**Background**

We move machine tools within factories with our own crews and equipment, and we pay for the repairs. A machine is jacked up and set on three points: two unpowered skates that we own, and one skate that pulls and steers. Towing that third skate by forklift takes up the aisle and puts people beside the load. We need a remote-controlled, battery-powered machinery moving skate as the third point. About 300 a year are wanted across our sites.

**Goals**

- Carry 15 t, half of a 30 t machine, at about 6 m/min.
- Give 17.5 kN of continuous tractive effort at the floor, from 2 kW of drive power.
- Turn on the spot under full load without twisting the machine above it.
- Drive for one hour at full effort on one charge.
- Obey an operator up to 50 m away. Stop and hold when the radio or the power fails, or when a stop button on the skate or the remote is pressed.
- Let two people exchange an empty battery or failed controls on site without tools.
- Let our fitters replace wheels, gears and bearings with hand tools and a puller, without cutting or welding.

**Constraints**

- Load face 200 mm above the floor, to match our unpowered skates.
- At most 760 mm wide and 850 mm long over everything that sticks out.
- At most 280 kg, lifted with 5/16 in shackles to RR-C-271.
- At least 7 mm clear of the floor, for joint covers.
- Level indoor concrete, with dust, chips, oil and splashed coolant.
- 48 V, to suit our chargers.
- A middle-priced product: purchase cost matters, but downtime and repairs matter as much.

## Design

**What the brief means in forces**

1. *Wheel load.* 15,000 kg × 9.81 = 147 kN. Four wheels on a level floor carry 37 kN each. A stiff frame on a poor floor can stand on two diagonal wheels, so axles and side plates are sized for 74 kN.

2. *Turning decides the drives.* With two wheels a side, turning on the spot drags each wheel sideways. At a friction of 0.6, each side needs about 2 × 0.6 × 36.8 kN × 70/256 × 0.0675 m = 0.82 kN m. Twisting of the wide treads and rolling loss bring the estimate to about 980 N m. Straight driving at 17.5 kN needs only 17,500/2 × 0.0675 = 591 N m before rolling loss.

**Steering in a height of 200 mm**

3. *Skid steering under a free turntable.* A steered bogie would need a slewing drive in the same height. Driving the two sides at different speeds does without it. The passive turntable lets the machine keep its heading.

4. *Small wheels, close together.* The wheels are 135 mm in diameter and 140 mm apart, so 5 mm lies between the treads. Wheels of 150 mm at 155 mm would also go under the covers, but raise the scrubbing part of the turning torque by about 22 %.

5. *Motors side by side.* Each gearmotor is 230 mm long and lies across the middle bay, which is 236 mm wide. End to end, they would widen the frame by some 224 mm to about 915 mm over its keeper screws, past the limit of 760. Side by side, one lies near each end plate. The left drive is the right one turned half round, so both use the same pieces.

6. *Battery and controls in their own box.* The motors fill the frame, and a pack of 480 × 230 × 130 mm has no place there. The box hangs behind a 30 mm gap and comes off whole.

**From motor to floor**

7. *Ratio.* A bought 1 kW servo gives 3.18 N m at 3,000 rpm. The 100:1 gearhead and a 12:26 gear pair make 216.7:1. Speed is 3,000/216.7 × π × 0.135 = 5.9 m/min. Torque is 3.18 × 216.7 × 0.864 = 595 N m a side, or 17.6 kN in all. Peak is 1,640 N m.

8. *A turn runs above the continuous rating.* It asks 980/(2.167 × 0.96) = 471 N m of a gearhead rated 400 N m, with 800 at peak. Turns are therefore made slowly, in short moves. A bigger gearhead would not fit: the 120 mm flange already stands 3.7 mm from the end plate.

9. *Gears.* They are module 4, 40 mm wide, in case-hardened 16MnCr5. An idler takes the drive to the second wheel. Pinion and idler each run between two full-complement needle bearings, so the gearhead gives torque only. At peak each pinion bearing carries about 788/0.024/cos 20°/2 = 17.5 kN, and an idler bearing up to 35 kN if the second wheel takes all the torque, against a static rating of 42 kN. The pinion is hobbed with a 0.15° lead correction, because the loaded axle slopes at the mesh.

10. *Fixed axles.* An axle of 42CrMo4, 45 mm thick, rests in the web and the side plate. At 74 kN its moment at the inner wheel bearing is 26.3 kN × 92 mm = 2.42 kN m, which gives 271 MPa; a turn on two diagonal wheels, with 44 kN of side thrust, gives (26.3 + 44 × 67.5/190) × 92 mm = 3.86 kN m and 431 MPa. Tempered 42CrMo4 yields at about 650 MPa. Two spherical roller bearings per wheel accept the slope. A keeper takes outward thrust and stops rotation; inward thrust goes through the sleeves to the web.

11. *Treads.* Hard polyurethane, 7.5 mm thick, is moulded on a knurled steel core and turned true.

**A frame that opens from the side**

12. *Bolted side plates.* A welded outer wall would be simpler, but would shut in the wheels and gears. Each side plate is held by six M12 screws, two dowels and two tie bolts. With it off, axles, wheels, gear case and gears come out along the axles. The gearmotor's screws also face the wheel bay; the motor itself leaves from below.

13. *Plate.* The main frame is S355, mostly 12 mm, laser-cut and welded. At 300 a year this needs jigs but no casting patterns. Gear centres are bored in one set-up after welding, since welding would move them.

14. *Gear case.* It is milled from aluminium 6061-T6, so joint face, bearing seats and dowel holes share one set-up. Only 3 mm of wall lies under the gears, which leaves 9 mm to the floor.

**A turntable that may tilt**

15. A steel disc, 320 × 20 mm, lies on a cylindrical roller thrust bearing of 150 × 190 × 31 mm. A king pin in a bronze bush takes the pull: 17,500/(49.7 × 17.4) = 20 MPa. The pin has 0.3 mm of play, so an off-centre load can bring the rim down 0.5 mm on to a bronze ring without bending the pin. A patterned rubber pad grips the machine.

**A box that two people lift off**

16. Saddles carry the box's ears and two spring bolts lock them. Each drawn bolt is turned a quarter and stays open, which leaves both hands for lifting. Two casters carry the far end, and the coupling swings 10° either way to follow the floor. A bar handle on each side wall, near the skate, leaves 40 mm for the fingers; without it, hands would find only the 20 mm under the box. The bolts come free of the skate's ears when that end is raised 16 mm, and 28 mm lie between lid and load face.

17. *Leads.* Power, brake and encoder lines of each motor share one hybrid lead, which a keyed connector in the gap divides. Grommets and liners guard it where it passes plate.

18. *Stopping.* Two wired channels run through the stop button and the receiver's safety relays. One drops contactor and brakes; the other removes drive torque. The control board cannot bridge them. The antenna sits outside the steel.

**Making**

- Plates: laser-cut; bearing fits cut after welding, then masked for coating.
- Wheel cores, axles, sleeves, king pin: turned; running fits ground.
- Gears: turned, hobbed, case-hardened, ground on their bearing seats.
- Tray, lid, arches, brackets: laser-cut and folded, with reliefs at crossing bends.
- Box handles: bent from 12 mm round bar and welded to the tray.
- Treads and pad: moulded.
- Bought: gearmotors, bearings, seals, battery, servo drivers, switchgear, casters, torque hinges, remote.

**Assembly and service**

1. Weld, bore and coat the frame; press in bush and web bearings.
2. Lift in the gearmotors and screw them on from the wheel bays.
3. Fit pinion, idler, wheel gears and gear case, then wheels, axles, tie tubes, side plate and keepers. Fill with grease.
4. Lay the motor leads; fit thrust bearing, seals, disc and retainer.
5. Close belly plate and covers.
6. Lower the finished box on to its saddles, release the bolts, plug in, test the stops and proof-load.

For a wheel, keepers and side plate come off and a puller in the axle's M12 thread draws it. The battery alone lifts out after one plug and four screws.

**Check against the brief**

- 15 t: to be tested by proof load; the axle is worked above, the wheel bearings below.
- About 6 m/min: met, 5.9.
- 17.5 kN continuous: missed by calculation; 17.6 less a rolling loss of at least 1 % of 147 kN leaves 16.1 at best. To be tested. Question to the buyer, before gearmotors are ordered: is about 5 m/min enough? At a rolling loss of 2 % the wheels must give 17.5 + 2.9 = 20.4 kN, which 2 kW does at 5.9 × 17.6/20.4 = 5.1 m/min. The gearhead's 100:1 must then become about 116:1.
- 2 kW and 48 V: met, two 1 kW motors on a 48 V pack. Whether the chargers suit lithium iron phosphate cells is a question to the buyer.
- Turn on the spot at 15 t without twisting the machine: to be tested; above rated torque, below peak, so the gearmotor's maker has to state the time allowed.
- One hour: 48 V × 60 Ah = 2.9 kWh against about 2.5 kW drawn gives some 1.1 h; to be tested.
- 50 m of radio range, stopping and holding: to be tested.
- Exchange without tools: missed while the machine stands over the box, because the motor connectors sit in the middle of the gap. Before release they must be within reach from the side under a machine; their place has to be worked out. With no machine over it, the whole box, about 53 kg, comes off by hand. Its centre of mass lies about 138 mm from the caster axles and the handles 201 mm, so two people raise the end near the skate with 53 × 138/201/2 = 18 kg each, and roll the box off on its casters. The lift is to be tested.
- Repair with hand tools and a puller: nothing has to be cut or welded; drawing and refitting the pressed bearings is to be tested.
- Load face: 200 mm unladen with the remote taken off; to be measured under load.
- Size: met as drawn, 741 × 761 mm over box handles and lid screws, against 760 × 850 mm.
- Mass: estimated 240 kg; to be weighed.
- Shackles: met in nominal sizes, a 9.5 mm pin in eight eyes of 11 mm and a 13.5 mm jaw over 12 mm plate. If the narrowest jaw binds, the lugs must be thinned.
- Floor clearance: 9 mm unladen; to be measured under load.
- Dust and coolant: to be tested.
- Price: not costed.

**Open weak spots**

- There is no rocker, so an uneven floor overloads single wheels, most of all in a turn. On two diagonal wheels a wheel bearing then sees about 85 + 2.5 × 22 = 140 kN, against a static rating of about 98 kN. A rocker or larger bearings must be worked out.
- The brakes have no hand release. A dead skate needs another box, or its load jacked off. A release within reach under a load has to be added.
- Gear flank pressure at peak torque is estimated at up to 2,200 MPa, which needs an endurance test. In a turn it is 2,200 × √(980/1,640) = 1,700 MPa, above the usual endurance limit of 1,500 MPa: tooth life must be calculated, and the gears widened if it is short.
- A gearmotor comes out only after its wheel side is stripped. The buyer has yet to say if that downtime will do.
- No sensor sees obstacles; the operator must. A person on the machine's far side has no stop at hand, and that need is missed. Before release, that person must have a second radio stop that trips both stop channels; whether the receiver takes two transmitters is to be checked. The model still lacks four things that are asked for before release: motor connectors within reach from the side, the second radio stop, the brake release, and a rocker or larger wheel bearings.

design.py (build123d, millimetres) builds the pieces and their assembly, and ends with product, the parts list, where each made piece names the folder of its shop programs. Its other words: bodies: what moves as one, the first standing still; joins: how the copies of a body hold; joints: a tree, each at 0 in the pose drawn; after: joints that move first; stops: copies that meet at the end of a range; couples: gears, screws, belts and cables; rolls: how it runs on the floor; springs: their two ends; cables: drawn only; order: each copy with the way it comes from, and how far; show: about six seconds of the product at work; comes_out: pulls right out; along: threaded on before the wire is fixed; carries: the load of its use; yearly: how many are made in a year; spec: the ratings, loads, sizes and flows of such a product; turn: leaves its place by turning; aside: pushed off its place meanwhile; drives: what moves each axis; tools: tool points with their payload; unit: two parts of one bought reducer or screw. Part 1 of 3:

FILE: design.py
"""Radio-controlled machinery moving skate: 15 t on the turntable, two 1 kW drives, 6 m/min."""

from math import acos, cos, degrees, pi, radians, sin, sqrt, tan

from build123d import *


# Frame: x across, y along the travel, z up from the floor.
PLATE = 12
SHEET = 3
STRAP = 8
HALF_WIDTH = 320
HALF_LENGTH = 218
FRAME_BOTTOM = 14
FRAME_TOP = 158
DECK_TOP = FRAME_TOP + PLATE
DECK_WIDTH = 396
DECK_CORNER = 8
TAB = 11
BAY_END = HALF_LENGTH - PLATE
WEB_IN = 118
WEB_OUT = WEB_IN + PLATE
SIDE_IN = HALF_WIDTH - PLATE
KEEL_Z, KEEL_HALF, KEEL_RUN = 9, 100, 16  # web and gear case reach lower beside the wheels
RIB_INNER, RIB_OUTER = 42, 74
RIB_PLACES = (RIB_OUTER, RIB_INNER, -RIB_INNER, -RIB_OUTER)
RIB_NOTCH, RIB_COPE = (24, 18), (4, 56)
POST, POST_BOTTOM, POST_TOP, SIDE_PLAY = 25, 22, 150, 0.5
POST_Y, POST_SCREWS, POST_DOWEL_Z = BAY_END - POST / 2, (36, 80, 124), 102
SIDE_DOWEL, CASE_DOWEL = (12, 30), (10, 24)
BELLY, BELLY_SCREW_X, BELLY_THREAD = 6, 50, 14
COVER_WIDTH, COVER_LENGTH = 121, 434
COVER_X = HALF_WIDTH - COVER_WIDTH / 2
COVER_SCREW_X, COVER_SCREW_Y = 47.5, 211
EDGE_THREAD = 12
BOSS_Y, BOSS_LENGTH, BOSS_BOTTOM, BOSS_TOP, BOSS_CORNER = 87.5, 122, 22, 142, 18
LUG_PAIR_Y, LUG_PITCH, LUG_BOTTOM, LUG_REACH = 91.5, 74, 124, 24
LUG_EYE, LUG_EYE_AT = 11, (LUG_REACH / 2, BOSS_TOP + 11)  # for a 5/16 in shackle to RR-C-271
LEAD_IN = 0.5
LEAD_X = {"right": 12, "left": -85}  # where each motor's lead leaves the frame
ENTRY_Z, ENTRY_SIZE, LINER = 46, (50, 38), 2  # it lets a motor socket through
SOCKET_Z, SOCKET_SIZE, SOCKET_INSERT, SOCKET_SCREW = 86, (44, 32, 21), (34, 12, 13), (16, 8)
HOOD, ELBOW, GLAND_D, GLAND = 34, 35, 20, 10

# Wheels and gearing
WHEEL_D, WHEEL_WIDTH, CORE_D, TREAD_EDGE = 135, 120, 120, 3
WHEEL_X = 186
AXLE_Y, AXLE_Z = 70, WHEEL_D / 2  # the wheels of a side stand as close as they can, so that they scrub little in a turn
AXLE_D, AXLE_HEAD_D, SLIP = 45, 50, 0.03
BEARING_D, BEARING_WIDTH = 85, 28
GEAR_BEARING_D, GEAR_BEARING_WIDTH = 62, 35  # needle roller bearing NKI45/35
NEEDLES = (40, 47, 12)  # full-complement drawn cup needle roller bearings to ISO 3245
CORE_WALL, SEAT_FIT = 16, 0.04
SLEEVE_D, SLEEVE_LENGTH = 50, WHEEL_X + CORE_WALL - WEB_OUT - GEAR_BEARING_WIDTH
OUTER_BEARING = CORE_WALL + BEARING_WIDTH + SLEEVE_LENGTH
BEARING_END = OUTER_BEARING + BEARING_WIDTH
AXLE_SHOULDER = WHEEL_X + BEARING_END
KEEPER_X = HALF_WIDTH + PLATE
KEEPER_SIZE, KEEPER_PITCH, AXLE_FLOAT = 68, 48, 0.5
ROLL_PIN_D, ROLL_PIN_AT, ROLL_PIN_DEPTH = 6, (0, 16), 9
WHEEL_CLIP = (88.5, 3)  # DIN 472 groove for a bore of 85: diameter, ring thickness
MODULE, PRESSURE_ANGLE, SHIFT, BACKLASH = 4, 20, 0.4, 0.16
PINION_TEETH, GEAR_TEETH = 12, 26  # the idler has the pinion's teeth
LEAD_CORRECTION = 0.15  # degrees, right-handed: the pinion's teeth follow the slope of the loaded axle; they are drawn straight
GEAR_FACE, GEAR_FLOAT, GEAR_BORE = 40, 0.5, 52
MESH_X = WEB_OUT + GEAR_FLOAT
HUB_D, HEXAGON, HEXAGON_PLAY, HEXAGON_LENGTH = 75, 64, 0.2, 15
CENTRES = MODULE * (PINION_TEETH + GEAR_TEETH) / 2
MOTOR_ANGLE = 18
MOTOR_Y = AXLE_Y + CENTRES * cos(radians(MOTOR_ANGLE))
MOTOR_Z = AXLE_Z + CENTRES * sin(radians(MOTOR_ANGLE))
IDLER_ANGLE = degrees(acos(AXLE_Y / CENTRES))
IDLER_Z = AXLE_Z + CENTRES * sin(radians(IDLER_ANGLE))

# Gear case: its places are y and z of the frame
CASE, CASE_ROOM = WHEEL_X - WEB_OUT - 1, GEAR_FACE + 2 * GEAR_FLOAT
CASE_FRONT, CASE_REAR, CASE_TOP, CASE_EAVE, CASE_CORNER = -179, 143, 151, 125, 12
GEAR_ROOM_D, PINION_ROOM_D, GREASE_ROOM_D, GREASE_AT = 111, 62, 18, (-142, 128)
SEAL_D, SEAL, HUB_HOLE = 90, 8, 77  # shaft seal DIN 3760, 75 x 90 x 8
SEAL_LEAD_D, SEAL_LEAD = 70.5, 4  # the cone that leads its lip on to the hub, to ISO 6194-1
CASE_SCREWS, CASE_SINK_D, CASE_SINK = [(-146, 42), (-121, 140), (-60, 139), (118, 118), (130, 32)], 18, 11
CASE_DOWELS, CASE_DOWEL_DEPTH = [(-130, 33), (0, 52)], 16
TIES, TIE_D, TIE_WALL, TIE_SINK_D, TIE_SINK = [(0, 27), (0, 138)], 20, 3, 20.5, 3
TIE_X = WEB_OUT + CASE - TIE_SINK

# Gearmotor
REDUCTION = 100
GEARHEAD_D, GEARHEAD_LENGTH, GEARHEAD_CIRCLE, GEARHEAD_THREAD = 120, 98, 90, 18
PILOT_D, PILOT_BORE, PILOT = 70, 60, 3
PILOT_GROOVE = (57, 3.5)  # its inner diameter and depth in the web
SPLINE_MODULE, SPLINE_TEETH, SPLINE_LENGTH = 1.5, 22, 28  # the gearhead's hollow shaft has teeth to ISO 53
NECK_D, NECK = 29, 14
MOTOR_D, MOTOR_LENGTH, BRAKE_D, BRAKE_LENGTH, ENCODER_D, ENCODER_LENGTH = 110, 96, 96, 24, 60, 12
TERMINAL_RADIUS, TERMINAL_ANGLE, TERMINAL_Z, TERMINAL_SIZE = 65, -55, -50, (22, 26, 18)

# Turntable
DISC_D, DISC, DISC_GAP = 320, 20, 2
DISC_Z = DECK_TOP + DISC_GAP
PAD_Z = DISC_Z + DISC
PAD_D, PAD_BASE, PAD = 306, 4, 8
BLOCK_RINGS, BLOCK_SIZE, BLOCK_DRAFT = ((143, 44), (124, 38), (105, 32)), 16, 15
FIELD = (240, 190)
TRAY_X, TRAY_SIZE, TRAY_WELL = 100, (34, 184), (20, 44)
TRAY_FLOOR, WELL_FLOOR = 3, 1.2
TABLE_ANGLE = -2
THRUST = (150, 190, 31)  # cylindrical roller thrust bearing 81130
THRUST_RING_D, DISC_RECESS = 188, 3
THRUST_SEAT_D = THRUST[1] + 0.2  # the housing washer lies free, as the king pin centres the disc
THRUST_Z = DISC_Z + DISC_RECESS - THRUST[2]
SEAT_D, SEAT_FLOOR, SEAT_FOOT_D, SEAT_CONE, SEAT_HUB_D, SEAT_RECESS_D = 212, 26, 168, 24, 140, 72
FELT_D, FELT, FELT_ROOM = 200, 7, 6
SLIDE_RING = (240, 280, 1.5)  # the disc's rim comes down on it under a load that stands far off centre
SEAT_Z = THRUST_Z - SEAT_FLOOR
KING_D, KING_SEAT_D, KING_HEAD_D, KING_HEAD = 50, 80, 90, 5
BUSH_D, BUSH_LENGTH, BUSH_FLANGE_D, BUSH_FLANGE = 58, 16, 70, 3
BUSH_Z = DECK_TOP - BUSH_LENGTH
KING_PLAY, KING_FLOAT = 0.3, 1.5  # they let the disc tilt on to the slide ring without loading the pin
KING_END = BUSH_Z - BUSH_FLANGE - KING_FLOAT
KING_PRESS, BUSH_PRESS = 0.08, 0.08
LOCK_WASHER = (13, 19.5, 2.5)

# Box: y from its rear face
BOX_Y = -248
LID_HALF, LID_DEPTH, LID_TOP, LID_SHEET = 322, 284, 172, 2
SLOPE = 47
SKIRT_Z = LID_TOP - SLOPE
LIP_Z = 100
NOTCH_HALF, NOTCH_TOP_HALF, NOTCH_DEPTH = 139, 127, 7.5
BOX_HALF, BOX_DEPTH, BOX_BOTTOM = LID_HALF - LID_SHEET - 1.5, LID_DEPTH - LID_SHEET, 20
BOX_FLOOR = BOX_BOTTOM + SHEET
SIDE_WALL, FRONT_WALL = BOX_HALF - SHEET, SHEET - BOX_DEPTH
SIDE_TOP, FRONT_TOP = 167, 122
APRON_HALF, APRON, APRON_GAP, LID_SEAL = 150, 22, 2, (12, 3)  # it lies under the lid's notch and sheds what runs down the slope
SEAM = 0.4
HINGE_X, HINGE_Y, HINGE_Z, HINGE_LENGTH = 233, 5, 154, 40
HINGE_LEAF, HINGE_SCREW_X, HINGE_SCREW_Z = 2, 12, (144.5, 162.5)
LID_SWING = 105
THUMB_X, THUMB_Z = 213, 110
WELD_NUT_HOLE = 8  # for the collar of a weld nut DIN 929 M6
ARCH_SIZE, CASTER_HEIGHT, CASTER_ROOM = 70.5, 58, 39.5
CASTER_WHEEL, CASTER_TRAIL = 40, 15
ARCH_X, ARCH_Y = SIDE_WALL - ARCH_SIZE + SHEET, FRONT_WALL + ARCH_SIZE - SHEET
CASTER_X, CASTER_Y = ARCH_X + CASTER_ROOM, ARCH_Y - CASTER_ROOM
GATE_X, GATE_WIDTH, GATE_TOP = 186, 38, 48
BOW_Y, BOW_Z, BOW_D, BOW_SPAN, BOW_REACH = -65, 70, 12, 112, 52  # the box's handles, as near the skate as a hand's width allows

# Spring bolts
PIN_Y, PIN_Z = 14, 112
PIN_D, PIN_PLAY, NOSE_D, NOSE_PLAY, STEM_D, TAIL_D = 12, 0.5, 9, 1.2, 9.5, 8
PIN_TIP, PIN_NOSE, PIN_RAMP, PIN_SHOULDER, PIN_TRAVEL, PIN_THREAD = 162, 185, 8, 238, 25, 10
EAR_X, BOX_EAR_X = 196, 209
EAR_RADIUS, BOX_EAR_HEEL, BOX_SWING = 12.5, 24, 10
SADDLE_PLAY, SADDLE_DEPTH = 0.1, 34
PEG_X, PEG, PEG_REACH, PEG_WINDOW = 234, (3, 18), 13.5, (5, 20)
BRACKET_X, BRACKET_LENGTH, BRACKET_HEIGHT, BRACKET_SCREW = 250, 60, 40, 13.5
BRACKET_END = BRACKET_X + BRACKET_LENGTH / 2
SPRING_D, SPRING_WIRE, SPRING_FREE = 12, 1, 47
SPRING_FITTED = BRACKET_END - SHEET - PIN_SHOULDER
KNOB_D, KNOB_LENGTH = 14, 18

# Electrics in the box
PACK_SIZE, PACK_Y, MOUNT = (480, 230, 130), -122.5, 15
PACK_Z = BOX_FLOOR + MOUNT
PACK_FEET = [(x, y) for x in (251, -251) for y in (-26, -180)]
DRIVER_SIZE, DRIVER_Y, DRIVER_Z = (130, 74, 40), -90, 127
DRIVER_SCREWS = [(y, z) for y in (-55, 55) for z in (-31, -9)]
DRIVER_GLAND = (0, -DRIVER_SIZE[1] / 2 - GLAND, DRIVER_SIZE[2] / 2)
SWITCH_Y, SWITCH_Z = -192, 90
PANEL_HOLE, PANEL_KEY = 22.5, (3.2, 24.1)  # IEC 60947-5-1 hole with its key recess
PORT_Y, PORT_Z = -150, 60  # the charge socket on the right, the horn on the left
ANTENNA_X, ANTENNA_Z = -155, 55
WALL_UNITS = {  # x, z, width, height, depth, distance between the two screws
    "Receiver": (-206, 62, 60, 56, 24, 40),
    "Converter": (5, 70, 50, 50, 22, 34),
    "Distribution block": (65, 89, 40, 42, 34, 24),
    "Contactor": (118, 89, 40, 46, 36, 24),
    "Fuse": (207, 81, 50, 26, 30, 34),
    "Control fuse": (8, 105, 30, 12, 16, 20),
}
BOARD_X, BOARD_Z, BOARD_SIZE, BOARD, STANDOFF = -87, 71, (110, 70), 1.6, 8
BOARD_HOLES = [(x, y) for x in (-50.5, 50.5) for y in (-30.5, 30.5)]
BOARD_PLUGS = {"coil": -39, "right driver": -22.5, "pack": -7, "left driver": 8.5, "stop": 25, "horn": 38}
BOARD_SIDE_Y = 10  # the supply's and the receiver's plugs, on the two ends
MOTOR_CABLE, CABLE_Z, CABLE_ANGLE, CLIP_RUN = 14, 31, 39, 48
GLAND_X = SIDE_WALL - DRIVER_GLAND[2]

# Remote: x across it, y along it
REMOTE_AT, REMOTE_ANGLE = (-9.5, 9.5), -3
REMOTE_SIZE, REMOTE_WAIST, REMOTE_WALL = (136, 230), 7, 5
PANEL_Z, RIM_Z, WALL_Z, WALL_FLARE = 66, 70, 84, 5
STICK_X, STICK_Y = -6, 73
SWITCH_ROW, DIAL_Y, TOGGLE_Y = 45.5, 71.5, 36
BUTTON_X, BUTTON_Y, LAMP_X, LAMP_Y = -36.5, 34.5, 16, 32
DISPLAY_X, DISPLAY_SIZE = -3.5, (46, 40)
GUARD = [  # a handle's sections from the side walls to its middle: x on the right and on the left, y, z, width, height
    (68, -62, 40, 76, 2, 6), (70, -67, 56, 82, 8, 20), (70, -73, 72, 92, 9, 26), (69, -75, 98, 102, 9, 22),
    (58, -65, 120, 106, 14, 22), (36, -47, 132, 107, 22, 22), (11, -22, 134, 107, 24, 22),
]
FINGER_PITCH, FINGER_RADIUS, FINGER_TILT = 20, 14, 25
GRIP_GROOVE, GRIP_PITCH = (40, 1.5, 0.6), 4

LOW = (Align.CENTER, Align.CENTER, Align.MIN)
HIGH = (Align.CENTER, Align.CENTER, Align.MAX)
CLEARANCE = {3: 3.4, 4: 4.5, 5: 5.5, 6: 6.6, 8: 9, 10: 11, 12: 13.5}
SINK = {d: 2.24 * d for d in (6, 10)}  # ISO 10642
TAP_DRILL = {4: 3.3, 5: 4.2, 6: 5, 8: 6.8, 10: 8.5, 12: 10.2}
PITCH = {3: 0.5, 4: 0.7, 5: 0.8, 6: 1, 8: 1.25, 10: 1.5, 12: 1.75}


def half_section(*points):
    """The half section of a round piece, from (diameter, z) corners."""
    with BuildSketch(Plane.XZ) as section:
        Polygon(*[(d / 2, z) for d, z in points], align=None)
    return section.sketch


def rims(part, *circles):
    """The round edges at these (diameter, z)."""
    return [e for e in part.edges().filter_by(GeomType.CIRCLE) for d, z in circles
            if abs(2 * e.radius - d) < 0.01 and (e.arc_center - Vector(0, 0, z)).length < 0.01]


def blind_thread(d, depth):
    """A tapped blind hole from z = 0 down, with the drilled room and the drill's point under it."""
    core, drilled = TAP_DRILL[d], depth + 2 * PITCH[d]
    with BuildPart() as hole:
        revolve(half_section((0, 0), (d, 0), (d, -depth), (core, -depth), (core, -drilled), (0, -drilled - 0.3 * core)), Axis.Z)
    return hole.part


def seat_hole(d, depth=None):
    """A hole with its lead-in."""
    Hole(d / 2, depth)
    Cone(d / 2, d / 2 + LEAD_IN, LEAD_IN, align=HIGH, mode=Mode.SUBTRACT)


def drilled(d, depth):
    """A blind hole from z = 0 down, with the drill's point under it."""
    with BuildPart() as hole:
        revolve(half_section((0, 0), (d, 0), (d, -depth), (0, -depth - 0.3 * d)), Axis.Z)
    return hole.part


def from_below(places, z=0.0):
    """Places for holes that go up from a face which looks down."""
    return [Pos(x, y, z) * Rot(180, 0, 0) for x, y in places]


def bend(edge, spans, angle, sheet):
    """Adds a bend of inner radius one sheet, and gives the plane of the flange behind it.
    The edge's plane lies on the outer face: x along the bend, y off the sheet, z inward."""
    axis = Axis(edge.from_local_coords((0, 0, 2 * sheet)), edge.x_dir)
    for a, b in spans:
        corners = [edge.from_local_coords((x, 0, z)) for x, z in ((a, 0), (b, 0), (b, sheet), (a, sheet))]
        revolve(Face(Wire.make_polygon(corners)), axis, angle)
    turn = radians(angle)
    return Plane(edge.from_local_coords((0, 2 * sheet * sin(turn), 2 * sheet * (1 - cos(turn)))), edge.x_dir, edge.z_dir.rotate(axis, angle))


def polar(radius, angle):
    return radius * cos(radians(angle)), radius * sin(radians(angle))


def tip_diameter(teeth, shift, module=MODULE):
    return module * (teeth + 2 + 2 * shift)


def gear_outline(teeth, shift, module=MODULE, backlash=BACKLASH):
    """Involute teeth, one of them on +x."""
    pressure, pitch = radians(PRESSURE_ANGLE), 360 / teeth
    base, tip = module * teeth / 2 * cos(pressure), tip_diameter(teeth, shift, module) / 2
    root = tip - 2.25 * module

    def half(radius):
        roll = acos(min(base / radius, 1))
        return degrees((pi / 2 + 2 * shift * tan(pressure) - backlash / module) / teeth + tan(pressure) - pressure - tan(roll) + roll)

    foot = root + (0.7 - 0.35 * shift) * module
    flank = [(r, half(r)) for r in (foot + (tip - foot) * k / 4 for k in range(5))]
    blend = degrees((0.3 - 0.15 * shift) * module / root)
    flank = [(root, half(foot) + blend), (root + (foot - root) / 5, half(foot) + blend / 2), *flank]
    with BuildSketch() as outline:
        with BuildLine():
            for k in range(teeth):
                corners = [(r, -a) for r, a in flank] + [(tip, 0)] + flank[::-1] + [(root, pitch / 2), (root, pitch - flank[0][1])]
                points = [polar(r, a + k * pitch) for r, a in corners]
                for i in range(0, len(points) - 1, 2):
                    ThreePointArc(*points[i:i + 3])
        make_face()
    return outline.sketch


def meshing(phase, teeth, toward, other_teeth):
    """The angle of a tooth of the wheel that lies in the direction toward and meshes with this one."""
    return toward + 180 + 180 / other_teeth - (phase - toward) * teeth / other_teeth


# The welded frame

def make_deck():
    with BuildPart() as deck:
        with BuildSketch():
            RectangleRounded(DECK_WIDTH, 2 * HALF_LENGTH, DECK_CORNER)
            Circle(SEAT_D / 2 + 0.2, mode=Mode.SUBTRACT)
        extrude(amount=PLATE)
    return deck.part


END_PLATE_THREADS = [(s * (COVER_X + x), FRAME_TOP, HALF_LENGTH - COVER_SCREW_Y) for s in (1, -1) for x in (COVER_SCREW_X, -COVER_SCREW_X)]


def make_rear_plate():
    """Its outer face lies on z = 0."""
    with BuildPart() as plate:
        with BuildSketch() as outline:
            with Locations((0, FRAME_BOTTOM)):
                Rectangle(2 * (HALF_WIDTH + TAB), FRAME_TOP - FRAME_BOTTOM, align=(Align.CENTER, Align.MIN))
            fillet(outline.vertices(), TAB - 1)
        extrude(amount=PLATE)
        with Locations(*[Plane(at, z_dir=(0, 1, 0)).location for at in END_PLATE_THREADS]):
            add(blind_thread(5, EDGE_THREAD), mode=Mode.SUBTRACT)
    return plate.part


SOCKET_THREADS = [(s * SOCKET_SCREW[0] - x, SOCKET_Z + SOCKET_SCREW[1]) for x in LEAD_X.values() for s in (1, -1)]


def make_front_plate():
    with BuildPart() as plate:
        add(make_rear_plate())
        with BuildSketch():
            with Locations(*[(-x, ENTRY_Z) for x in LEAD_X.values()]):
                RectangleRounded(*ENTRY_SIZE, 6)
        extrude(amount=PLATE, mode=Mode.SUBTRACT)
        with Locations(*SOCKET_THREADS):
            Hole(4 / 2)
    return plate.part


def make_post():
    """A side plate is screwed and dowelled to its face on z = POST."""
    with BuildPart() as post:
        with Locations((0, POST_BOTTOM)):
            Box(POST, POST_TOP - POST_BOTTOM, POST, align=(Align.CENTER, Align.MIN, Align.MIN))
        with Locations(*[(0, z) for z in POST_SCREWS]):
            Hole(12 / 2)
        with Locations((0, POST_DOWEL_Z, POST)):
            seat_hole(SIDE_DOWEL[0])
    return post.part


AXLE_HOLES = [(-AXLE_Y, AXLE_Z), (AXLE_Y, AXLE_Z)]
PINION_AT, IDLER_AT = (-MOTOR_Y, MOTOR_Z), (0, IDLER_Z)
NEEDLE_SEAT = NEEDLES[1] - SEAT_FIT
GEARHEAD_HOLES = [polar(GEARHEAD_CIRCLE / 2, 45 + 90 * k) for k in range(4)]
WEB_SINKS = [(x - MOTOR_Y, y + MOTOR_Z) for x, y in GEARHEAD_HOLES]
SIDE_SCREWS = [(s * POST_Y, z) for s in (1, -1) for z in POST_SCREWS]
SIDE_DOWELS = [(-POST_Y, POST_DOWEL_Z), (POST_Y, POST_DOWEL_Z)]


def make_side_plate():
    """It comes off outward, and leaves wheels, gear case and gears open to a straight driver."""
    with BuildPart() as plate:
        with Locations((0, FRAME_BOTTOM)):
            Box(2 * (BAY_END - SIDE_PLAY), FRAME_TOP - FRAME_BOTTOM, PLATE, align=(Align.CENTER, Align.MIN, Align.MIN))
        with Locations(*from_below(AXLE_HOLES)):
            seat_hole(AXLE_HEAD_D)
        with Locations(*from_below(SIDE_DOWELS)):
            seat_hole(SIDE_DOWEL[0])
        with Locations(*SIDE_SCREWS, *TIES):
            Hole(CLEARANCE[12] / 2)
    return plate.part


def web_outline():
    half = [(BAY_END, FRAME_TOP), (BAY_END, FRAME_BOTTOM), (KEEL_HALF + KEEL_RUN, FRAME_BOTTOM), (KEEL_HALF, KEEL_Z)]
    with BuildSketch() as outline:
        Polygon(*[(-x, y) for x, y in half], *reversed(half), align=None)
    return outline.sketch


def make_web():
    """The gearmotor stands on z = 0, the gear case on the other face."""
    with BuildPart() as web:
        extrude(web_outline(), PLATE)
        with BuildSketch():
            with Locations(PINION_AT):
                Circle(PILOT_D / 2)
                Circle(PILOT_GROOVE[0] / 2, mode=Mode.SUBTRACT)
        extrude(amount=PILOT_GROOVE[1], mode=Mode.SUBTRACT)
        for d, places in ((AXLE_D, AXLE_HOLES), (NEEDLE_SEAT, [PINION_AT, IDLER_AT]), (CASE_DOWEL[0], CASE_DOWELS)):
            with Locations(*[(x, y, PLATE) for x, y in places]):
                seat_hole(d)
        with Locations(*[(x, y, PLATE) for x, y in WEB_SINKS]):
            CounterSinkHole(CLEARANCE[10] / 2, SINK[10] / 2, counter_sink_angle=90)
        with Locations(*CASE_SCREWS):
            Hole(10 / 2)
        with Locations(*TIES):
            Hole(12 / 2)
    return web.part


RIB_BOTTOM = FRAME_BOTTOM + BELLY
RIB_THREADS = [(x, RIB_BOTTOM, PLATE / 2) for x in (BELLY_SCREW_X, -BELLY_SCREW_X)]


def make_rib():
    """The left motor's lead lies in its notch; the copes let the boring head run out behind the axles' seats."""
    saddle = 2 * sqrt((SEAT_D / 2) ** 2 - (RIB_INNER - PLATE / 2) ** 2) + 0.6
    with BuildPart() as rib:
        with BuildSketch():
            with Locations((0, RIB_BOTTOM)):
                Rectangle(2 * WEB_IN, FRAME_TOP - RIB_BOTTOM, align=(Align.CENTER, Align.MIN))
            with Locations((0, SEAT_Z)):
                Rectangle(saddle, FRAME_TOP - SEAT_Z, align=(Align.CENTER, Align.MIN), mode=Mode.SUBTRACT)
            with Locations((LEAD_X["left"], RIB_BOTTOM)):
                RectangleRounded(RIB_NOTCH[0], 2 * RIB_NOTCH[1], 6, mode=Mode.SUBTRACT)
            with Locations((WEB_IN, AXLE_Z), (-WEB_IN, AXLE_Z)):
                RectangleRounded(2 * RIB_COPE[0], RIB_COPE[1], 3, mode=Mode.SUBTRACT)
        extrude(amount=PLATE)
        with Locations(*[Plane(at, z_dir=(0, -1, 0)).location for at in RIB_THREADS]):
            add(blind_thread(6, BELLY_THREAD), mode=Mode.SUBTRACT)
    return rib.part


KEEPER_HOLES = [(s * KEEPER_PITCH / 2, t * KEEPER_PITCH / 2) for s in (1, -1) for t in (1, -1)]
BOSS_THREADS = [(AXLE_Y + x, AXLE_Z + y) for x, y in KEEPER_HOLES]


def make_axle_boss():
    """The axle passes it freely. The other boss of a side is this one turned over."""
    with BuildPart() as boss:
        with BuildSketch():
            with Locations((BOSS_Y, BOSS_BOTTOM)):
                RectangleRounded(BOSS_LENGTH, BOSS_TOP - BOSS_BOTTOM, BOSS_CORNER, align=(Align.CENTER, Align.MIN))
            with Locations((AXLE_Y, AXLE_Z)):
                Circle(AXLE_HEAD_D / 2 + 1, mode=Mode.SUBTRACT)
        extrude(amount=PLATE)
        with Locations(*BOSS_THREADS):
            Hole(8 / 2)
    return boss.part


def make_lug():
    """An eye for a lifting shackle; it sits on the axle boss, and its tongue lies on the boss's face."""
    with BuildPart() as lug:
        with BuildSketch():
            with BuildLine():
                head = CenterArc(LUG_EYE_AT, LUG_REACH / 2, 0, 180)
                Polyline(head @ 1, (0, BOSS_TOP), (PLATE, BOSS_TOP), (PLATE, LUG_BOTTOM), (LUG_REACH, LUG_BOTTOM + 8), head @ 0)
            make_face()
        extrude(amount=PLATE)
        with Locations(LUG_EYE_AT):
            Hole(LUG_EYE / 2)
    return lug.part


EAR_REACH = -BOX_Y - PIN_Y - HALF_LENGTH


def make_chassis_ear():
    """The latch pin lies at the origin; only its nose passes the slot."""
    with BuildPart() as ear:
        with BuildSketch():
            with BuildLine():
                nose = CenterArc((0, 0), EAR_RADIUS, 90, 135)
                Polyline(nose @ 1, (EAR_REACH, -2.7 * EAR_RADIUS), (EAR_REACH, 2 * EAR_RADIUS), (EAR_REACH / 2, 2 * EAR_RADIUS), (NOSE_D / 2, EAR_RADIUS),
                         nose @ 0)
            make_face()
            Circle((PIN_D + PIN_PLAY) / 2, mode=Mode.SUBTRACT)
            Rectangle(NOSE_D + NOSE_PLAY, 3 * EAR_RADIUS, align=(Align.CENTER, Align.MIN), mode=Mode.SUBTRACT)
        extrude(amount=PLATE)
    return ear.part


BOX_EAR_TAIL = STRAP - PIN_Y
SADDLE_TOE = BOX_EAR_TAIL * cos(radians(BOX_SWING)) + BOX_EAR_HEEL * sin(radians(BOX_SWING))


def make_saddle():
    """The latch pin lies at the origin. It carries the box's ear with the holes in line, so that the pin is free of the box's weight."""
    with BuildPart() as saddle:
        with BuildSketch():
            with Locations((SADDLE_TOE, -EAR_RADIUS / 2)):
                Rectangle(EAR_REACH - SADDLE_TOE, SADDLE_DEPTH - EAR_RADIUS / 2, align=(Align.MIN, Align.MAX))
            Circle(EAR_RADIUS + SADDLE_PLAY, mode=Mode.SUBTRACT)
        extrude(amount=STRAP)
    return saddle.part


def make_cover():
    with BuildPart() as cover:
        with BuildSketch():
            RectangleRounded(COVER_WIDTH, COVER_LENGTH, 3)
            with GridLocations(2 * COVER_SCREW_X, 2 * COVER_SCREW_Y, 2, 2):
                Circle(CLEARANCE[5] / 2, mode=Mode.SUBTRACT)
        extrude(amount=SHEET)
    return cover.part


BELLY_SCREWS = [(s * BELLY_SCREW_X, t * RIB_OUTER) for s in (1, -1) for t in (1, -1)]


def make_belly_plate():  # a skid under the motors
    with BuildPart() as plate:
        with BuildSketch() as outline:
            Rectangle(2 * WEB_IN - 2, 2 * BAY_END - 2)
            chamfer(outline.vertices(), 10)
        extrude(amount=BELLY)
        with Locations(*from_below(BELLY_SCREWS)):
            CounterSinkHole(CLEARANCE[6] / 2, SINK[6] / 2, counter_sink_angle=90)
    return plate.part


# Wheels and gears

CLIP_PLAY = 0.15
CORE_SEAT, CORE_BORE = BEARING_D - SEAT_FIT, HEXAGON - 1


def wheel_core_blank():
    groove_end = BEARING_END + WHEEL_CLIP[1] + CLIP_PLAY
    with BuildPart() as blank:
        revolve(half_section((CORE_BORE, 0), (CORE_D, 0), (CORE_D, WHEEL_WIDTH), (CORE_SEAT, WHEEL_WIDTH), (CORE_SEAT, groove_end),
                             (WHEEL_CLIP[0], groove_end), (WHEEL_CLIP[0], BEARING_END), (CORE_SEAT, BEARING_END), (CORE_SEAT, CORE_WALL),
                             (CORE_BORE, CORE_WALL)), Axis.Z)
        chamfer(rims(blank, (CORE_SEAT, WHEEL_WIDTH)), 1)
        chamfer(rims(blank, (CORE_BORE, 0)), 1.5)
    return blank.part


def make_wheel_core():
    """Its outside is knurled, as a key for the tread. The gear's hexagon drives it."""
    with BuildPart() as core:
        add(wheel_core_blank())
        extrude(hexagon(HEXAGON + HEXAGON_PLAY), CORE_WALL, mode=Mode.SUBTRACT)
    return core.part


def make_tread():
    """Hard polyurethane, bonded to the core as it is moulded, and turned true to the bearing seats."""
    with BuildPart() as tread:
        revolve(half_section((CORE_D, 0), (WHEEL_D - 5, 0.5), (WHEEL_D, TREAD_EDGE), (WHEEL_D, WHEEL_WIDTH - TREAD_EDGE), (WHEEL_D - 5, WHEEL_WIDTH - 0.5),
                             (CORE_D, WHEEL_WIDTH)), Axis.Z)
    return tread.part


GEAR_BACK, GEAR_SEAT = MESH_X - WHEEL_X, GEAR_BEARING_D - SEAT_FIT
GEAR_FRONT, GEAR_END = GEAR_BACK + GEAR_FACE, HEXAGON_LENGTH - GEAR_FLOAT
TRACK_END = GEAR_END - HEXAGON_LENGTH - SEAL_LEAD


def tooth_gaps(teeth, shift, module=MODULE, backlash=BACKLASH):
    with BuildSketch() as gaps:
        Circle(tip_diameter(teeth, shift, module) / 2 + module)
        add(gear_outline(teeth, shift, module, backlash), mode=Mode.SUBTRACT)
    return gaps.sketch


def wheel_gear_blank():
    tip, shoulder = tip_diameter(GEAR_TEETH, -SHIFT), GEAR_BACK + GEAR_BEARING_WIDTH
    with BuildPart() as blank:
        revolve(half_section((GEAR_SEAT, GEAR_BACK), (tip, GEAR_BACK), (tip, GEAR_FRONT), (HUB_D, GEAR_FRONT), (HUB_D, TRACK_END),
                             (SEAL_LEAD_D, TRACK_END + SEAL_LEAD), (SEAL_LEAD_D, GEAR_END), (GEAR_BORE, GEAR_END),
                             (GEAR_BORE, shoulder), (GEAR_SEAT, shoulder)), Axis.Z)
        chamfer(rims(blank, (GEAR_SEAT, GEAR_BACK), (GEAR_BORE, GEAR_END)), 0.8)
        chamfer(rims(blank, (SEAL_LEAD_D, GEAR_END)), 1)
    return blank.part


def make_wheel_gear():
    """The wheel's face lies on z = 0. The gear runs on its own bearing, and its hub passes the case's seal."""
    with BuildPart() as gear:
        add(wheel_gear_blank())
        extrude(tooth_gaps(GEAR_TEETH, -SHIFT), GEAR_BACK, mode=Mode.SUBTRACT)
        with BuildSketch(Plane.XY.offset(GEAR_END)):
            Circle(HUB_D)
            RegularPolygon(HEXAGON / 2, 6, major_radius=False, mode=Mode.SUBTRACT)
        extrude(amount=-HEXAGON_LENGTH, mode=Mode.SUBTRACT)
    return gear.part


JOURNAL_D, JOURNAL = NEEDLES[0] - SLIP, 11
PINION_TIP_D, SPLINE_D = tip_diameter(PINION_TEETH, SHIFT), tip_diameter(SPLINE_TEETH, 0, SPLINE_MODULE)
NECK_Z = WEB_IN - MESH_X
SPLINE_Z = NECK_Z - NECK - SPLINE_LENGTH
SPLINE_BACKLASH = 0.06


def pinion_blank():
    end = GEAR_FACE + JOURNAL
    with BuildPart() as blank:
        revolve(half_section((0, SPLINE_Z), (SPLINE_D, SPLINE_Z), (SPLINE_D, NECK_Z - NECK), (NECK_D, NECK_Z - NECK), (NECK_D, NECK_Z), (JOURNAL_D, NECK_Z),
                             (JOURNAL_D, 0), (PINION_TIP_D, 0), (PINION_TIP_D, GEAR_FACE), (JOURNAL_D, GEAR_FACE), (JOURNAL_D, end), (0, end)), Axis.Z)
        chamfer(rims(blank, (SPLINE_D, SPLINE_Z), (JOURNAL_D, NECK_Z)), 1)
        chamfer(rims(blank, (JOURNAL_D, end)), LEAD_IN)
    return blank.part


def make_pinion():
    """Its teeth stand on z = 0, between a bearing in the web and one in the case. The gearhead gives it torque only."""
    with BuildPart() as pinion:
        add(pinion_blank())
        extrude(tooth_gaps(PINION_TEETH, SHIFT), GEAR_FACE, mode=Mode.SUBTRACT)
        with BuildSketch(Plane.XY.offset(SPLINE_Z)):
            add(tooth_gaps(SPLINE_TEETH, 0, SPLINE_MODULE, SPLINE_BACKLASH))
        extrude(amount=SPLINE_LENGTH, mode=Mode.SUBTRACT)
    return pinion.part


def idler_blank():
    end = GEAR_FACE + JOURNAL
    with BuildPart() as blank:
        revolve(half_section((0, -JOURNAL), (JOURNAL_D, -JOURNAL), (JOURNAL_D, 0), (PINION_TIP_D, 0), (PINION_TIP_D, GEAR_FACE), (JOURNAL_D, GEAR_FACE),
                             (JOURNAL_D, end), (0, end)), Axis.Z)
        chamfer(rims(blank, (JOURNAL_D, -JOURNAL), (JOURNAL_D, end)), LEAD_IN)
    return blank.part


def make_idler():
    with BuildPart() as idler:
        add(idler_blank())
        extrude(tooth_gaps(PINION_TEETH, SHIFT), GEAR_FACE, mode=Mode.SUBTRACT)
    return idler.part


def case_outline():
    with BuildSketch() as outline:
        Polygon((-KEEL_HALF, KEEL_Z), (KEEL_HALF, KEEL_Z), (CASE_REAR, 22), (CASE_REAR, CASE_EAVE), (KEEL_HALF, CASE_TOP),
                (CASE_FRONT + CASE_TOP - CASE_EAVE, CASE_TOP), (CASE_FRONT, CASE_EAVE), (CASE_FRONT, 40), align=None)
        fillet(outline.vertices(), CASE_CORNER)
    return outline.sketch


CASE_ROOMS = {GEAR_ROOM_D: AXLE_HOLES, PINION_ROOM_D: [PINION_AT, IDLER_AT], GREASE_ROOM_D: [GREASE_AT]}


def make_gear_case():
    """It goes on the web with flange sealant, and is filled with EP gear grease through its nipple."""
    with BuildPart() as case:
        extrude(case_outline(), CASE)
        with BuildSketch():
            for d, places in CASE_ROOMS.items():
                with Locations(*places):
                    Circle(d / 2)
        extrude(amount=CASE_ROOM, mode=Mode.SUBTRACT)
        with Locations(*from_below([PINION_AT, IDLER_AT], CASE_ROOM)):
            seat_hole(NEEDLE_SEAT, NEEDLES[2])
        with Locations(*from_below(CASE_DOWELS)):
            seat_hole(CASE_DOWEL[0], CASE_DOWEL_DEPTH)
        with Locations(*[(x, y, CASE) for x, y in AXLE_HOLES]):
            Hole(HUB_HOLE / 2)
            seat_hole(SEAL_D, SEAL)
        with Locations(*[(x, y, CASE) for x, y in CASE_SCREWS]):
            CounterBoreHole(CLEARANCE[10] / 2, CASE_SINK_D / 2, CASE_SINK)
        with Locations(*[(x, y, CASE) for x, y in TIES]):
            CounterBoreHole(CLEARANCE[12] / 2, TIE_SINK_D / 2, TIE_SINK)
        with Locations(GREASE_AT):
            Hole(6 / 2)
    return case.part


AXLE_TIP = WEB_IN + 0.5 - AXLE_SHOULDER
AXLE_END = KEEPER_X - AXLE_FLOAT - AXLE_SHOULDER
PULLER_THREAD = 18


def make_axle():
    """Shoulder on z = 0. The M12 thread takes a puller."""
    journal, head = AXLE_D - SLIP, AXLE_HEAD_D - SLIP
    with BuildPart() as axle:
        revolve(half_section((0, AXLE_TIP), (journal, AXLE_TIP), (journal, 0), (head, 0), (head, AXLE_END), (0, AXLE_END)), Axis.Z)
        chamfer(rims(axle, (journal, AXLE_TIP), (head, AXLE_END)), 1)
        chamfer(rims(axle, (head, 0)), 0.5)
        with Locations((0, 0, AXLE_END)):
            add(blind_thread(12, PULLER_THREAD), mode=Mode.SUBTRACT)
        with Locations((*ROLL_PIN_AT, AXLE_END)):
            add(drilled(ROLL_PIN_D, ROLL_PIN_DEPTH), mode=Mode.SUBTRACT)
    return axle.part


def make_keeper():
    """It takes the wheel's side thrust, and by the roll pin keeps the axle from turning."""
    with BuildPart() as keeper:
        with BuildSketch():
            RectangleRounded(KEEPER_SIZE, KEEPER_SIZE, 10)
            with Locations(*KEEPER_HOLES):
                Circle(CLEARANCE[8] / 2, mode=Mode.SUBTRACT)
            with Locations(ROLL_PIN_AT):
                Circle(CLEARANCE[ROLL_PIN_D] / 2, mode=Mode.SUBTRACT)
        extrude(amount=STRAP)
    return keeper.part


def ring(bore, outside, length, edge=0.0):
    with BuildPart() as part:
        revolve(half_section((bore, 0), (outside, 0), (outside, length), (bore, length)), Axis.Z)
        if edge:
            chamfer(part.edges().filter_by(GeomType.CIRCLE), edge)
    return part.part


def make_sleeve():
    return ring(AXLE_D + 0.2, SLEEVE_D, SLEEVE_LENGTH, 0.5)


def make_bearing_spacer():
    return ring(BEARING_D - 10, BEARING_D - 0.2, SLEEVE_LENGTH, 0.5)


def make_tie_tube():
    """With its bolt, it ties the side plate to the web against the wheels' side thrust."""
    return ring(TIE_D - 2 * TIE_WALL, TIE_D, SIDE_IN - TIE_X)


# Turntable

SEAT_HIGH = DECK_TOP - SEAT_Z


def bearing_seat_blank():
    rebate, recess = DISC_Z - FELT_ROOM - SEAT_Z, BUSH_Z - SEAT_Z
    with BuildPart() as blank:
        revolve(half_section((SEAT_RECESS_D, 0), (SEAT_FOOT_D, 0), (SEAT_D, SEAT_CONE), (SEAT_D, rebate), (FELT_D, rebate), (FELT_D, SEAT_HIGH),
                             (BUSH_D, SEAT_HIGH), (BUSH_D, recess), (SEAT_RECESS_D, recess)), Axis.Z)
        chamfer(rims(blank, (BUSH_D, recess), (SEAT_RECESS_D, 0), (FELT_D, SEAT_HIGH)), 1)
    return blank.part


def make_bearing_seat():
    """Its hub holds the bush close under the disc; its cone clears the gearmotors."""
    with BuildPart() as seat:
        add(bearing_seat_blank())
        with BuildSketch(Plane.XY.offset(SEAT_FLOOR)):
            Circle(THRUST_SEAT_D / 2)
            Circle(SEAT_HUB_D / 2, mode=Mode.SUBTRACT)
        extrude(amount=SEAT_HIGH, mode=Mode.SUBTRACT)
        chamfer(rims(seat, (THRUST_SEAT_D, SEAT_HIGH)), 1)
    return seat.part


def make_bush():
    outside = BUSH_D + BUSH_PRESS
    with BuildPart() as bush:
        revolve(half_section((KING_D, -BUSH_FLANGE), (BUSH_FLANGE_D, -BUSH_FLANGE), (BUSH_FLANGE_D, 0), (outside, 0), (outside, BUSH_LENGTH),
                             (KING_D, BUSH_LENGTH)), Axis.Z)
        chamfer(rims(bush, (outside, BUSH_LENGTH), (KING_D, BUSH_LENGTH), (KING_D, -BUSH_FLANGE)), 0.8)
    return bush.part


def make_slide_ring():
    return ring(*SLIDE_RING)


KING_THREAD = 21


def make_king_pin():
    """A roll pin in its end keeps the retainer's drag off the screw."""
    seat, journal, end = KING_SEAT_D + KING_PRESS, KING_D - KING_PLAY, KING_END - PAD_Z
    with BuildPart() as pin:
        revolve(half_section((0, end), (journal, end), (journal, -DISC), (seat, -DISC), (seat, -KING_HEAD), (KING_HEAD_D, -KING_HEAD), (KING_HEAD_D, 0),
                             (0, 0)), Axis.Z)
        chamfer(rims(pin, (journal, end), (seat, -DISC), (KING_HEAD_D, 0)), 0.8)
        with Locations(*from_below([(0, 0)], end)):
            add(blind_thread(12, KING_THREAD), mode=Mode.SUBTRACT)
        with Locations(*from_below([ROLL_PIN_AT], end)):
            add(drilled(ROLL_PIN_D, ROLL_PIN_DEPTH), mode=Mode.SUBTRACT)
    return pin.part


def make_retainer():
    with BuildPart() as retainer:
        add(ring(CLEARANCE[12], BUSH_FLANGE_D, STRAP))
        with Locations(ROLL_PIN_AT):
            Hole(CLEARANCE[ROLL_PIN_D] / 2)
    return retainer.part


def make_dust_ring():
    return ring(FELT_D, SEAT_D, FELT)


DISC_EDGE, DISC_REGISTER, DISC_SINK = 4, (THRUST[0] - 0.1, THRUST[1]), KING_HEAD_D + 1
DISC_CLAMPS = [polar(130, 45 + 90 * k) for k in range(4)]


def make_disc():
    with BuildPart() as disc:
        Cylinder(DISC_D / 2, DISC, align=LOW)
        chamfer(rims(disc, (DISC_D, DISC)), DISC_EDGE)
        add(ring(*DISC_REGISTER, DISC_RECESS), mode=Mode.SUBTRACT)  # register of the thrust bearing
        with Locations((0, 0, DISC)):
            CounterBoreHole(KING_SEAT_D / 2, DISC_SINK / 2, KING_HEAD)
        chamfer(rims(disc, (DISC_REGISTER[0], 0), (KING_SEAT_D, DISC - KING_HEAD)), LEAD_IN)
        with Locations(*DISC_CLAMPS):
            Hole(CLEARANCE[6] / 2)  # they hold it on the mill's table
    return disc.part


def make_pad():
    lean = (PAD - PAD_BASE) * tan(radians(BLOCK_DRAFT))
    with BuildPart() as block:
        with BuildSketch():
            RectangleRounded(BLOCK_SIZE, BLOCK_SIZE, 2.5)
        with BuildSketch(Plane.XY.offset(PAD - PAD_BASE)):
            RectangleRounded(BLOCK_SIZE - 2 * lean, BLOCK_SIZE - 2 * lean, 2.5 - lean)
        loft()
    blocks = [(radius, 360 * (k + 0.5) / count) for radius, count in BLOCK_RINGS for k in range(count)]
    blocks = [(r, a) for r, a in blocks if max(abs(v) - size / 2 for v, size in zip(polar(r, a), FIELD)) > 0]
    with BuildPart() as pad:
        Cylinder(PAD_D / 2, PAD_BASE, align=LOW)
        with Locations(*[Rot(0, 0, angle) * Pos(radius, 0, PAD_BASE) for radius, angle in blocks]):
            add(block.part)
        with BuildSketch():
            RectangleRounded(*FIELD, 3)  # the level middle under the remote
        extrude(amount=PAD)
        with BuildSketch(Plane.XY.offset(TRAY_FLOOR)):
            with Locations((TRAY_X, 0), (-TRAY_X, 0)):
                RectangleRounded(*TRAY_SIZE, 1.5)
        extrude(amount=PAD, mode=Mode.SUBTRACT)
        with BuildSketch(Plane.XY.offset(WELL_FLOOR)):
            with Locations((TRAY_X, 0), (-TRAY_X, 0)):
                RectangleRounded(*TRAY_WELL, 6)
        extrude(amount=PAD, mode=Mode.SUBTRACT)
    return pad.part


# The box

BRACKET_NUTS = [(s * BRACKET_X, PIN_Z + z) for s in (1, -1) for z in (BRACKET_SCREW, -BRACKET_SCREW)]
HINGE_HOLES = [s * HINGE_X + x for s in (1, -1) for x in (HINGE_SCREW_X, -HINGE_SCREW_X)]
UNIT_SCREWS = [(x + s * span / 2, z) for x, z, *_, span in WALL_UNITS.values() for s in (1, -1)]
STANDOFFS = [(BOARD_X - x, BOARD_Z + y) for x, y in BOARD_HOLES]
DRIVER_HOLES = [(DRIVER_Y + y, DRIVER_Z + z) for y, z in DRIVER_SCREWS]
CLIP_SCREW, CLIP_THREAD = 14, 12
CLIPS = [Pos(s * GLAND_X, DRIVER_Y, BOX_FLOOR) * Rot(0, 0, -s * CABLE_ANGLE) * Pos(-s * CLIP_RUN, 0) for s in (1, -1)]
CLIP_HOLES = [tuple((clip * Pos(0, CLIP_SCREW)).position)[:2] for clip in CLIPS]
CLINCH_SHANK = {3: 4.2, 4: 5.4, 5: 6.4}
UNDER_LID = LID_TOP - LID_SHEET * sqrt(2) + LID_DEPTH - SLOPE  # z less y along the slope's inner face
APRON_KNEE, APRON_SETBACK = UNDER_LID - APRON_GAP * sqrt(2) - BOX_DEPTH, 2 * SHEET * tan(radians(22.5))

def make_tray():
    # The four upright seams are welded shut when the arches go in; they are drawn as they leave the brake
    corner, relief = 2 * SHEET, SHEET
    flat, rear, front, foot = BOX_HALF - corner, -corner, corner - BOX_DEPTH, BOX_BOTTOM + corner
    gate = (GATE_X - GATE_WIDTH / 2, GATE_X + GATE_WIDTH / 2)
    rear_top, reach, knee = HINGE_Z - 0.5, SIDE_WALL - SEAM, APRON_KNEE - APRON_SETBACK
    with BuildPart() as tray:
        with BuildSketch(Plane.XY.offset(BOX_BOTTOM)):
            half = [(flat - relief, rear), (flat - relief, rear - relief), (flat, rear - relief), (flat, ARCH_Y), (ARCH_X, ARCH_Y), (ARCH_X, front)]
            Polygon(*half, *[(-x, y) for x, y in reversed(half)], align=None)
            with Locations((GATE_X, rear), (-GATE_X, rear)):
                Rectangle(GATE_WIDTH, 2 * corner, mode=Mode.SUBTRACT)
            with Locations(*PACK_FEET):
                Circle(CLEARANCE[6] / 2, mode=Mode.SUBTRACT)
            with Locations(*CLIP_HOLES):
                Circle(CLEARANCE[4] / 2, mode=Mode.SUBTRACT)
        extrude(amount=SHEET)

        bend(Plane((0, rear, BOX_BOTTOM), (1, 0, 0), (0, 0, 1)), [(relief - flat, -gate[1]), (-gate[0], gate[0]), (gate[1], flat - relief)], 90, SHEET)
        with BuildSketch(Plane.XZ):
            half = [(gate[0], foot), (gate[0], GATE_TOP), (gate[1], GATE_TOP), (gate[1], foot), (reach, foot), (reach, rear_top)]
            Polygon(*half, *[(-x, z) for x, z in reversed(half)], align=None)
            with Locations(*BRACKET_NUTS):
                Circle(CLINCH_SHANK[5] / 2, mode=Mode.SUBTRACT)
            with Locations(*[(x, HINGE_SCREW_Z[0]) for x in HINGE_HOLES]):
                Circle(CLINCH_SHANK[4] / 2, mode=Mode.SUBTRACT)
        extrude(amount=SHEET)

        bend(Plane((0, front, BOX_BOTTOM), (-1, 0, 0), (0, 0, 1)), [(-ARCH_X, ARCH_X)], 90, SHEET)
        with BuildSketch(Plane.XZ.offset(-FRONT_WALL)):
            half = [(ARCH_X, foot), (ARCH_X, CASTER_HEIGHT), (reach, CASTER_HEIGHT), (reach, FRONT_TOP), (APRON_HALF + relief, FRONT_TOP),
                    (APRON_HALF + relief, knee - relief), (APRON_HALF, knee - relief), (APRON_HALF, knee)]
            Polygon(*half, *[(-x, z) for x, z in reversed(half)], align=None)
            for d, places in ((WELD_NUT_HOLE, [(THUMB_X, THUMB_Z), (-THUMB_X, THUMB_Z)]), (CLINCH_SHANK[3], STANDOFFS), (CLEARANCE[4], UNIT_SCREWS),
                              (12.5, [(ANTENNA_X, ANTENNA_Z)])):
                with Locations(*places):
                    Circle(d / 2, mode=Mode.SUBTRACT)
        extrude(amount=SHEET)
        apron = bend(Plane((0, -BOX_DEPTH, knee), (-1, 0, 0), (0, 1, 0)), [(-APRON_HALF, APRON_HALF)], 45, SHEET)
        with BuildSketch(apron):
            Rectangle(2 * APRON_HALF, APRON, align=(Align.CENTER, Align.MIN))
        extrude(amount=SHEET)

        for side in (1, -1):
            bend(Plane((side * flat, 0, BOX_BOTTOM), (0, -side, 0), (0, 0, 1)), [(side * (relief - rear), -side * ARCH_Y)], 90, SHEET)
            with BuildSketch(Plane.YZ.offset(side * SIDE_WALL)):
                Polygon((0, foot), (0, rear_top), (-SHEET, rear_top), (rear_top - SIDE_TOP - SHEET, SIDE_TOP), (SIDE_TOP - UNDER_LID, SIDE_TOP),
                        (1.5 - BOX_DEPTH, UNDER_LID + 1.5 - BOX_DEPTH),
                        (-BOX_DEPTH, FRONT_TOP), (-BOX_DEPTH, CASTER_HEIGHT), (ARCH_Y, CASTER_HEIGHT), (ARCH_Y, foot), align=None)
                with Locations(*DRIVER_HOLES):
                    Circle(CLEARANCE[4] / 2, mode=Mode.SUBTRACT)
                with Locations((SWITCH_Y, SWITCH_Z), (PORT_Y, PORT_Z)):
                    Circle(PANEL_HOLE / 2, mode=Mode.SUBTRACT)
                with Locations((SWITCH_Y, SWITCH_Z)):
                    Rectangle(PANEL_KEY[0], PANEL_KEY[1] - PANEL_HOLE / 2, align=(Align.CENTER, Align.MIN), mode=Mode.SUBTRACT)
            extrude(amount=side * SHEET)
    return tray.part


def make_caster_arch():
    """Underside on z = 0; the flanges stand at x = 0 and y = 0."""
    reach, drop, start = ARCH_SIZE - SHEET, CASTER_HEIGHT - BOX_FLOOR, 2 * SHEET
    with BuildPart() as arch:
        with BuildSketch():
            Polygon((start, SHEET), (reach, SHEET), (reach, reach), (SHEET, reach), (SHEET, start), (start, start), align=None)
            with Locations((CASTER_ROOM, CASTER_ROOM)):
                Circle(CLEARANCE[10] / 2, mode=Mode.SUBTRACT)
        extrude(amount=SHEET)
        bend(Plane((0, SHEET, SHEET), (1, 0, 0), (0, 0, -1)), [(start, reach)], 90, SHEET)
        bend(Plane((SHEET, 0, SHEET), (0, -1, 0), (0, 0, -1)), [(-reach, -start)], 90, SHEET)
        for wall, way in ((Plane.XZ, 1), (Plane.YZ, -1)):
            with BuildSketch(wall):
                Polygon((SEAM, -SHEET), (SEAM, -drop), (reach - SHEET, -drop), (reach, SHEET - drop), (reach, -SHEET), align=None)
            extrude(amount=way * SHEET)
    return arch.part


def make_lid():
    corner = 2 * LID_SHEET
    setback = corner * tan(radians(22.5))
    flat, wide = LID_HALF - corner, LID_HALF - LID_SHEET - SEAM
    rear, front, land, relief = -corner, SLOPE - LID_DEPTH + setback, 1.5, 1
    slope = SLOPE * sqrt(2) - 2 * setback
    with BuildPart() as lid:
        with BuildSketch(Plane.XY.offset(LID_TOP)):
            with Locations((0, (rear + front) / 2)):
                Rectangle(2 * wide, rear - front)
                with GridLocations(2 * wide, 0, 2, 1):
                    Rectangle(2 * (wide - flat), rear - front - 2 * land, mode=Mode.SUBTRACT)
                with GridLocations(2 * flat, rear - front - 2 * land - relief, 2, 2):
                    Rectangle(2 * relief, relief, mode=Mode.SUBTRACT)  # bend reliefs
        extrude(amount=-LID_SHEET)

        bend(Plane((0, rear, LID_TOP), (-1, 0, 0), (0, 0, -1)), [(-wide, wide)], 90, LID_SHEET)
        with BuildSketch(Plane.XZ):
            with Locations((0, HINGE_Z + 0.5)):
                Rectangle(2 * wide, LID_TOP - corner - HINGE_Z - 0.5, align=(Align.CENTER, Align.MIN))
            with Locations(*[(x, HINGE_SCREW_Z[1]) for x in HINGE_HOLES]):
                Circle(CLINCH_SHANK[4] / 2, mode=Mode.SUBTRACT)
        extrude(amount=LID_SHEET)

        sloping = bend(Plane((0, front, LID_TOP), (1, 0, 0), (0, 0, -1)), [(-wide, wide)], 45, LID_SHEET)
        with BuildSketch(sloping):
            half = [(wide, 0), (wide, slope), (NOTCH_HALF, slope), (NOTCH_TOP_HALF, slope - NOTCH_DEPTH)]
            Polygon(*half, *[(-x, y) for x, y in reversed(half)], align=None)
        extrude(amount=LID_SHEET)

        bend(sloping.shift_origin(sloping.from_local_coords((0, slope))), [(-wide, -NOTCH_HALF), (NOTCH_HALF, wide)], 45, LID_SHEET)
        with BuildSketch(Plane.XZ.offset(BOX_DEPTH)):  # two lips, slotted for the thumb screws
            with Locations(*[(s * (wide + NOTCH_HALF) / 2, LIP_Z) for s in (1, -1)]):
                Rectangle(wide - NOTCH_HALF, SKIRT_Z - setback - LIP_Z, align=(Align.CENTER, Align.MIN))
            with Locations((THUMB_X, LIP_Z), (-THUMB_X, LIP_Z)):
                SlotCenterToCenter(2 * (THUMB_Z - LIP_Z), 7, rotation=90, mode=Mode.SUBTRACT)
        extrude(amount=LID_SHEET)

        for side in (1, -1):
            bend(Plane((side * flat, 0, LID_TOP), (0, side, 0), (0, 0, -1)), [(side * (rear - land - relief), side * (front + land + relief))], 90, LID_SHEET)
            with BuildSketch(Plane.YZ.offset(side * LID_HALF)):
                Polygon((0, LID_TOP - corner), (SLOPE - LID_DEPTH - corner, LID_TOP - corner), (-LID_DEPTH, SKIRT_Z), (0, SKIRT_Z), align=None)
            extrude(amount=-side * LID_SHEET)
    return lid.part


def make_box_ear():
    """The latch pin lies at the origin. Its round lies in the saddle; heel and tail end the box's swing, on the front plate and on the saddle."""
    swing = radians(BOX_SWING)
    heel = (EAR_REACH - BOX_EAR_HEEL * sin(swing)) / cos(swing)
    with BuildPart() as ear:
        with BuildSketch():
            Polygon((-PIN_Y, BOX_EAR_HEEL), (-PIN_Y, -BOX_EAR_HEEL), (BOX_EAR_TAIL, -BOX_EAR_HEEL), (BOX_EAR_TAIL, 0), (EAR_RADIUS, 0), (heel, BOX_EAR_HEEL),
                    align=None)
            Circle(EAR_RADIUS)
            Circle((PIN_D + PIN_PLAY) / 2, mode=Mode.SUBTRACT)
        extrude(amount=STRAP)
    return ear.part


def make_box_handle():
    """A bent round bar. Its feet stand on z = 0, and are welded to the tray's side wall."""
    foot, high = BOW_SPAN / 2, BOW_REACH - BOW_D / 2
    with BuildPart() as handle:
        with BuildLine(Plane.XZ) as bow:
            FilletPolyline((-foot, 0), (-foot, high), (foot, high), (foot, 0), radius=1.5 * BOW_D)
        with BuildSketch():
            with Locations((-foot, 0)):
                Circle(BOW_D / 2)
        sweep(path=bow.line)
    return handle.part


BRACKET_HOLES = {-1: PIN_D + PIN_PLAY, 1: TAIL_D + PIN_PLAY}


def make_latch_bracket():
    """Its back lies on z = 0, the pin along x. A drawn pin is given a quarter turn, and its peg holds it open in the window."""
    flat, nose = BRACKET_LENGTH / 2 - 2 * SHEET, 10
    with BuildPart() as bracket:
        with BuildSketch():
            Rectangle(2 * flat, BRACKET_HEIGHT)
            with Locations((0, BRACKET_SCREW), (0, -BRACKET_SCREW)):
                Circle(CLEARANCE[5] / 2, mode=Mode.SUBTRACT)
            with Locations((PEG_X + PIN_TRAVEL - BRACKET_X + 0.5, 0)):
                RectangleRounded(*PEG_WINDOW, 1, mode=Mode.SUBTRACT)
        extrude(amount=SHEET)
        for side, hole in BRACKET_HOLES.items():
            bend(Plane((side * flat, 0, 0), (0, -side, 0), (0, 0, 1)), [(-nose, nose)], 90, SHEET)
            with BuildSketch(Plane.YZ.offset(side * BRACKET_LENGTH / 2)) as cheek:
                with Locations((0, 2 * SHEET)):
                    Rectangle(2 * nose, PIN_Y + nose - 2 * SHEET, align=(Align.CENTER, Align.MIN))
                fillet(cheek.vertices().group_by(Axis.Y)[-1], 7)
                with Locations((0, PIN_Y)):
                    Circle(hole / 2, mode=Mode.SUBTRACT)
            extrude(amount=-side * SHEET)
    return bracket.part


PIN_TAIL = BRACKET_END - PIN_SHOULDER
THREAD_RELIEF = (4.6, 2)


def make_latch_pin():
    """The spring bears on z = 0; the stem's end meets the bracket when the pin is drawn."""
    tip, nose, stop = PIN_TIP - PIN_SHOULDER, PIN_NOSE - PIN_SHOULDER, SPRING_FITTED - PIN_TRAVEL
    relief, end = PIN_TAIL + THREAD_RELIEF[1], PIN_TAIL + PIN_THREAD
    with BuildPart() as pin:
        revolve(half_section((0, tip), (4, tip), (NOSE_D, tip + 14), (NOSE_D, nose), (PIN_D, nose + PIN_RAMP), (PIN_D, 0), (STEM_D, 0), (STEM_D, stop),
                             (TAIL_D, stop), (TAIL_D, PIN_TAIL), (THREAD_RELIEF[0], PIN_TAIL), (THREAD_RELIEF[0], relief), (6, relief), (6, end),
                             (0, end)), Axis.Z)
        chamfer(rims(pin, (6, end)), 0.7)
        with Locations(Pos(0, 0, PEG_X - PIN_SHOULDER) * Rot(90, 0, 0)):
            Hole(PEG[0] / 2)
    return pin.part
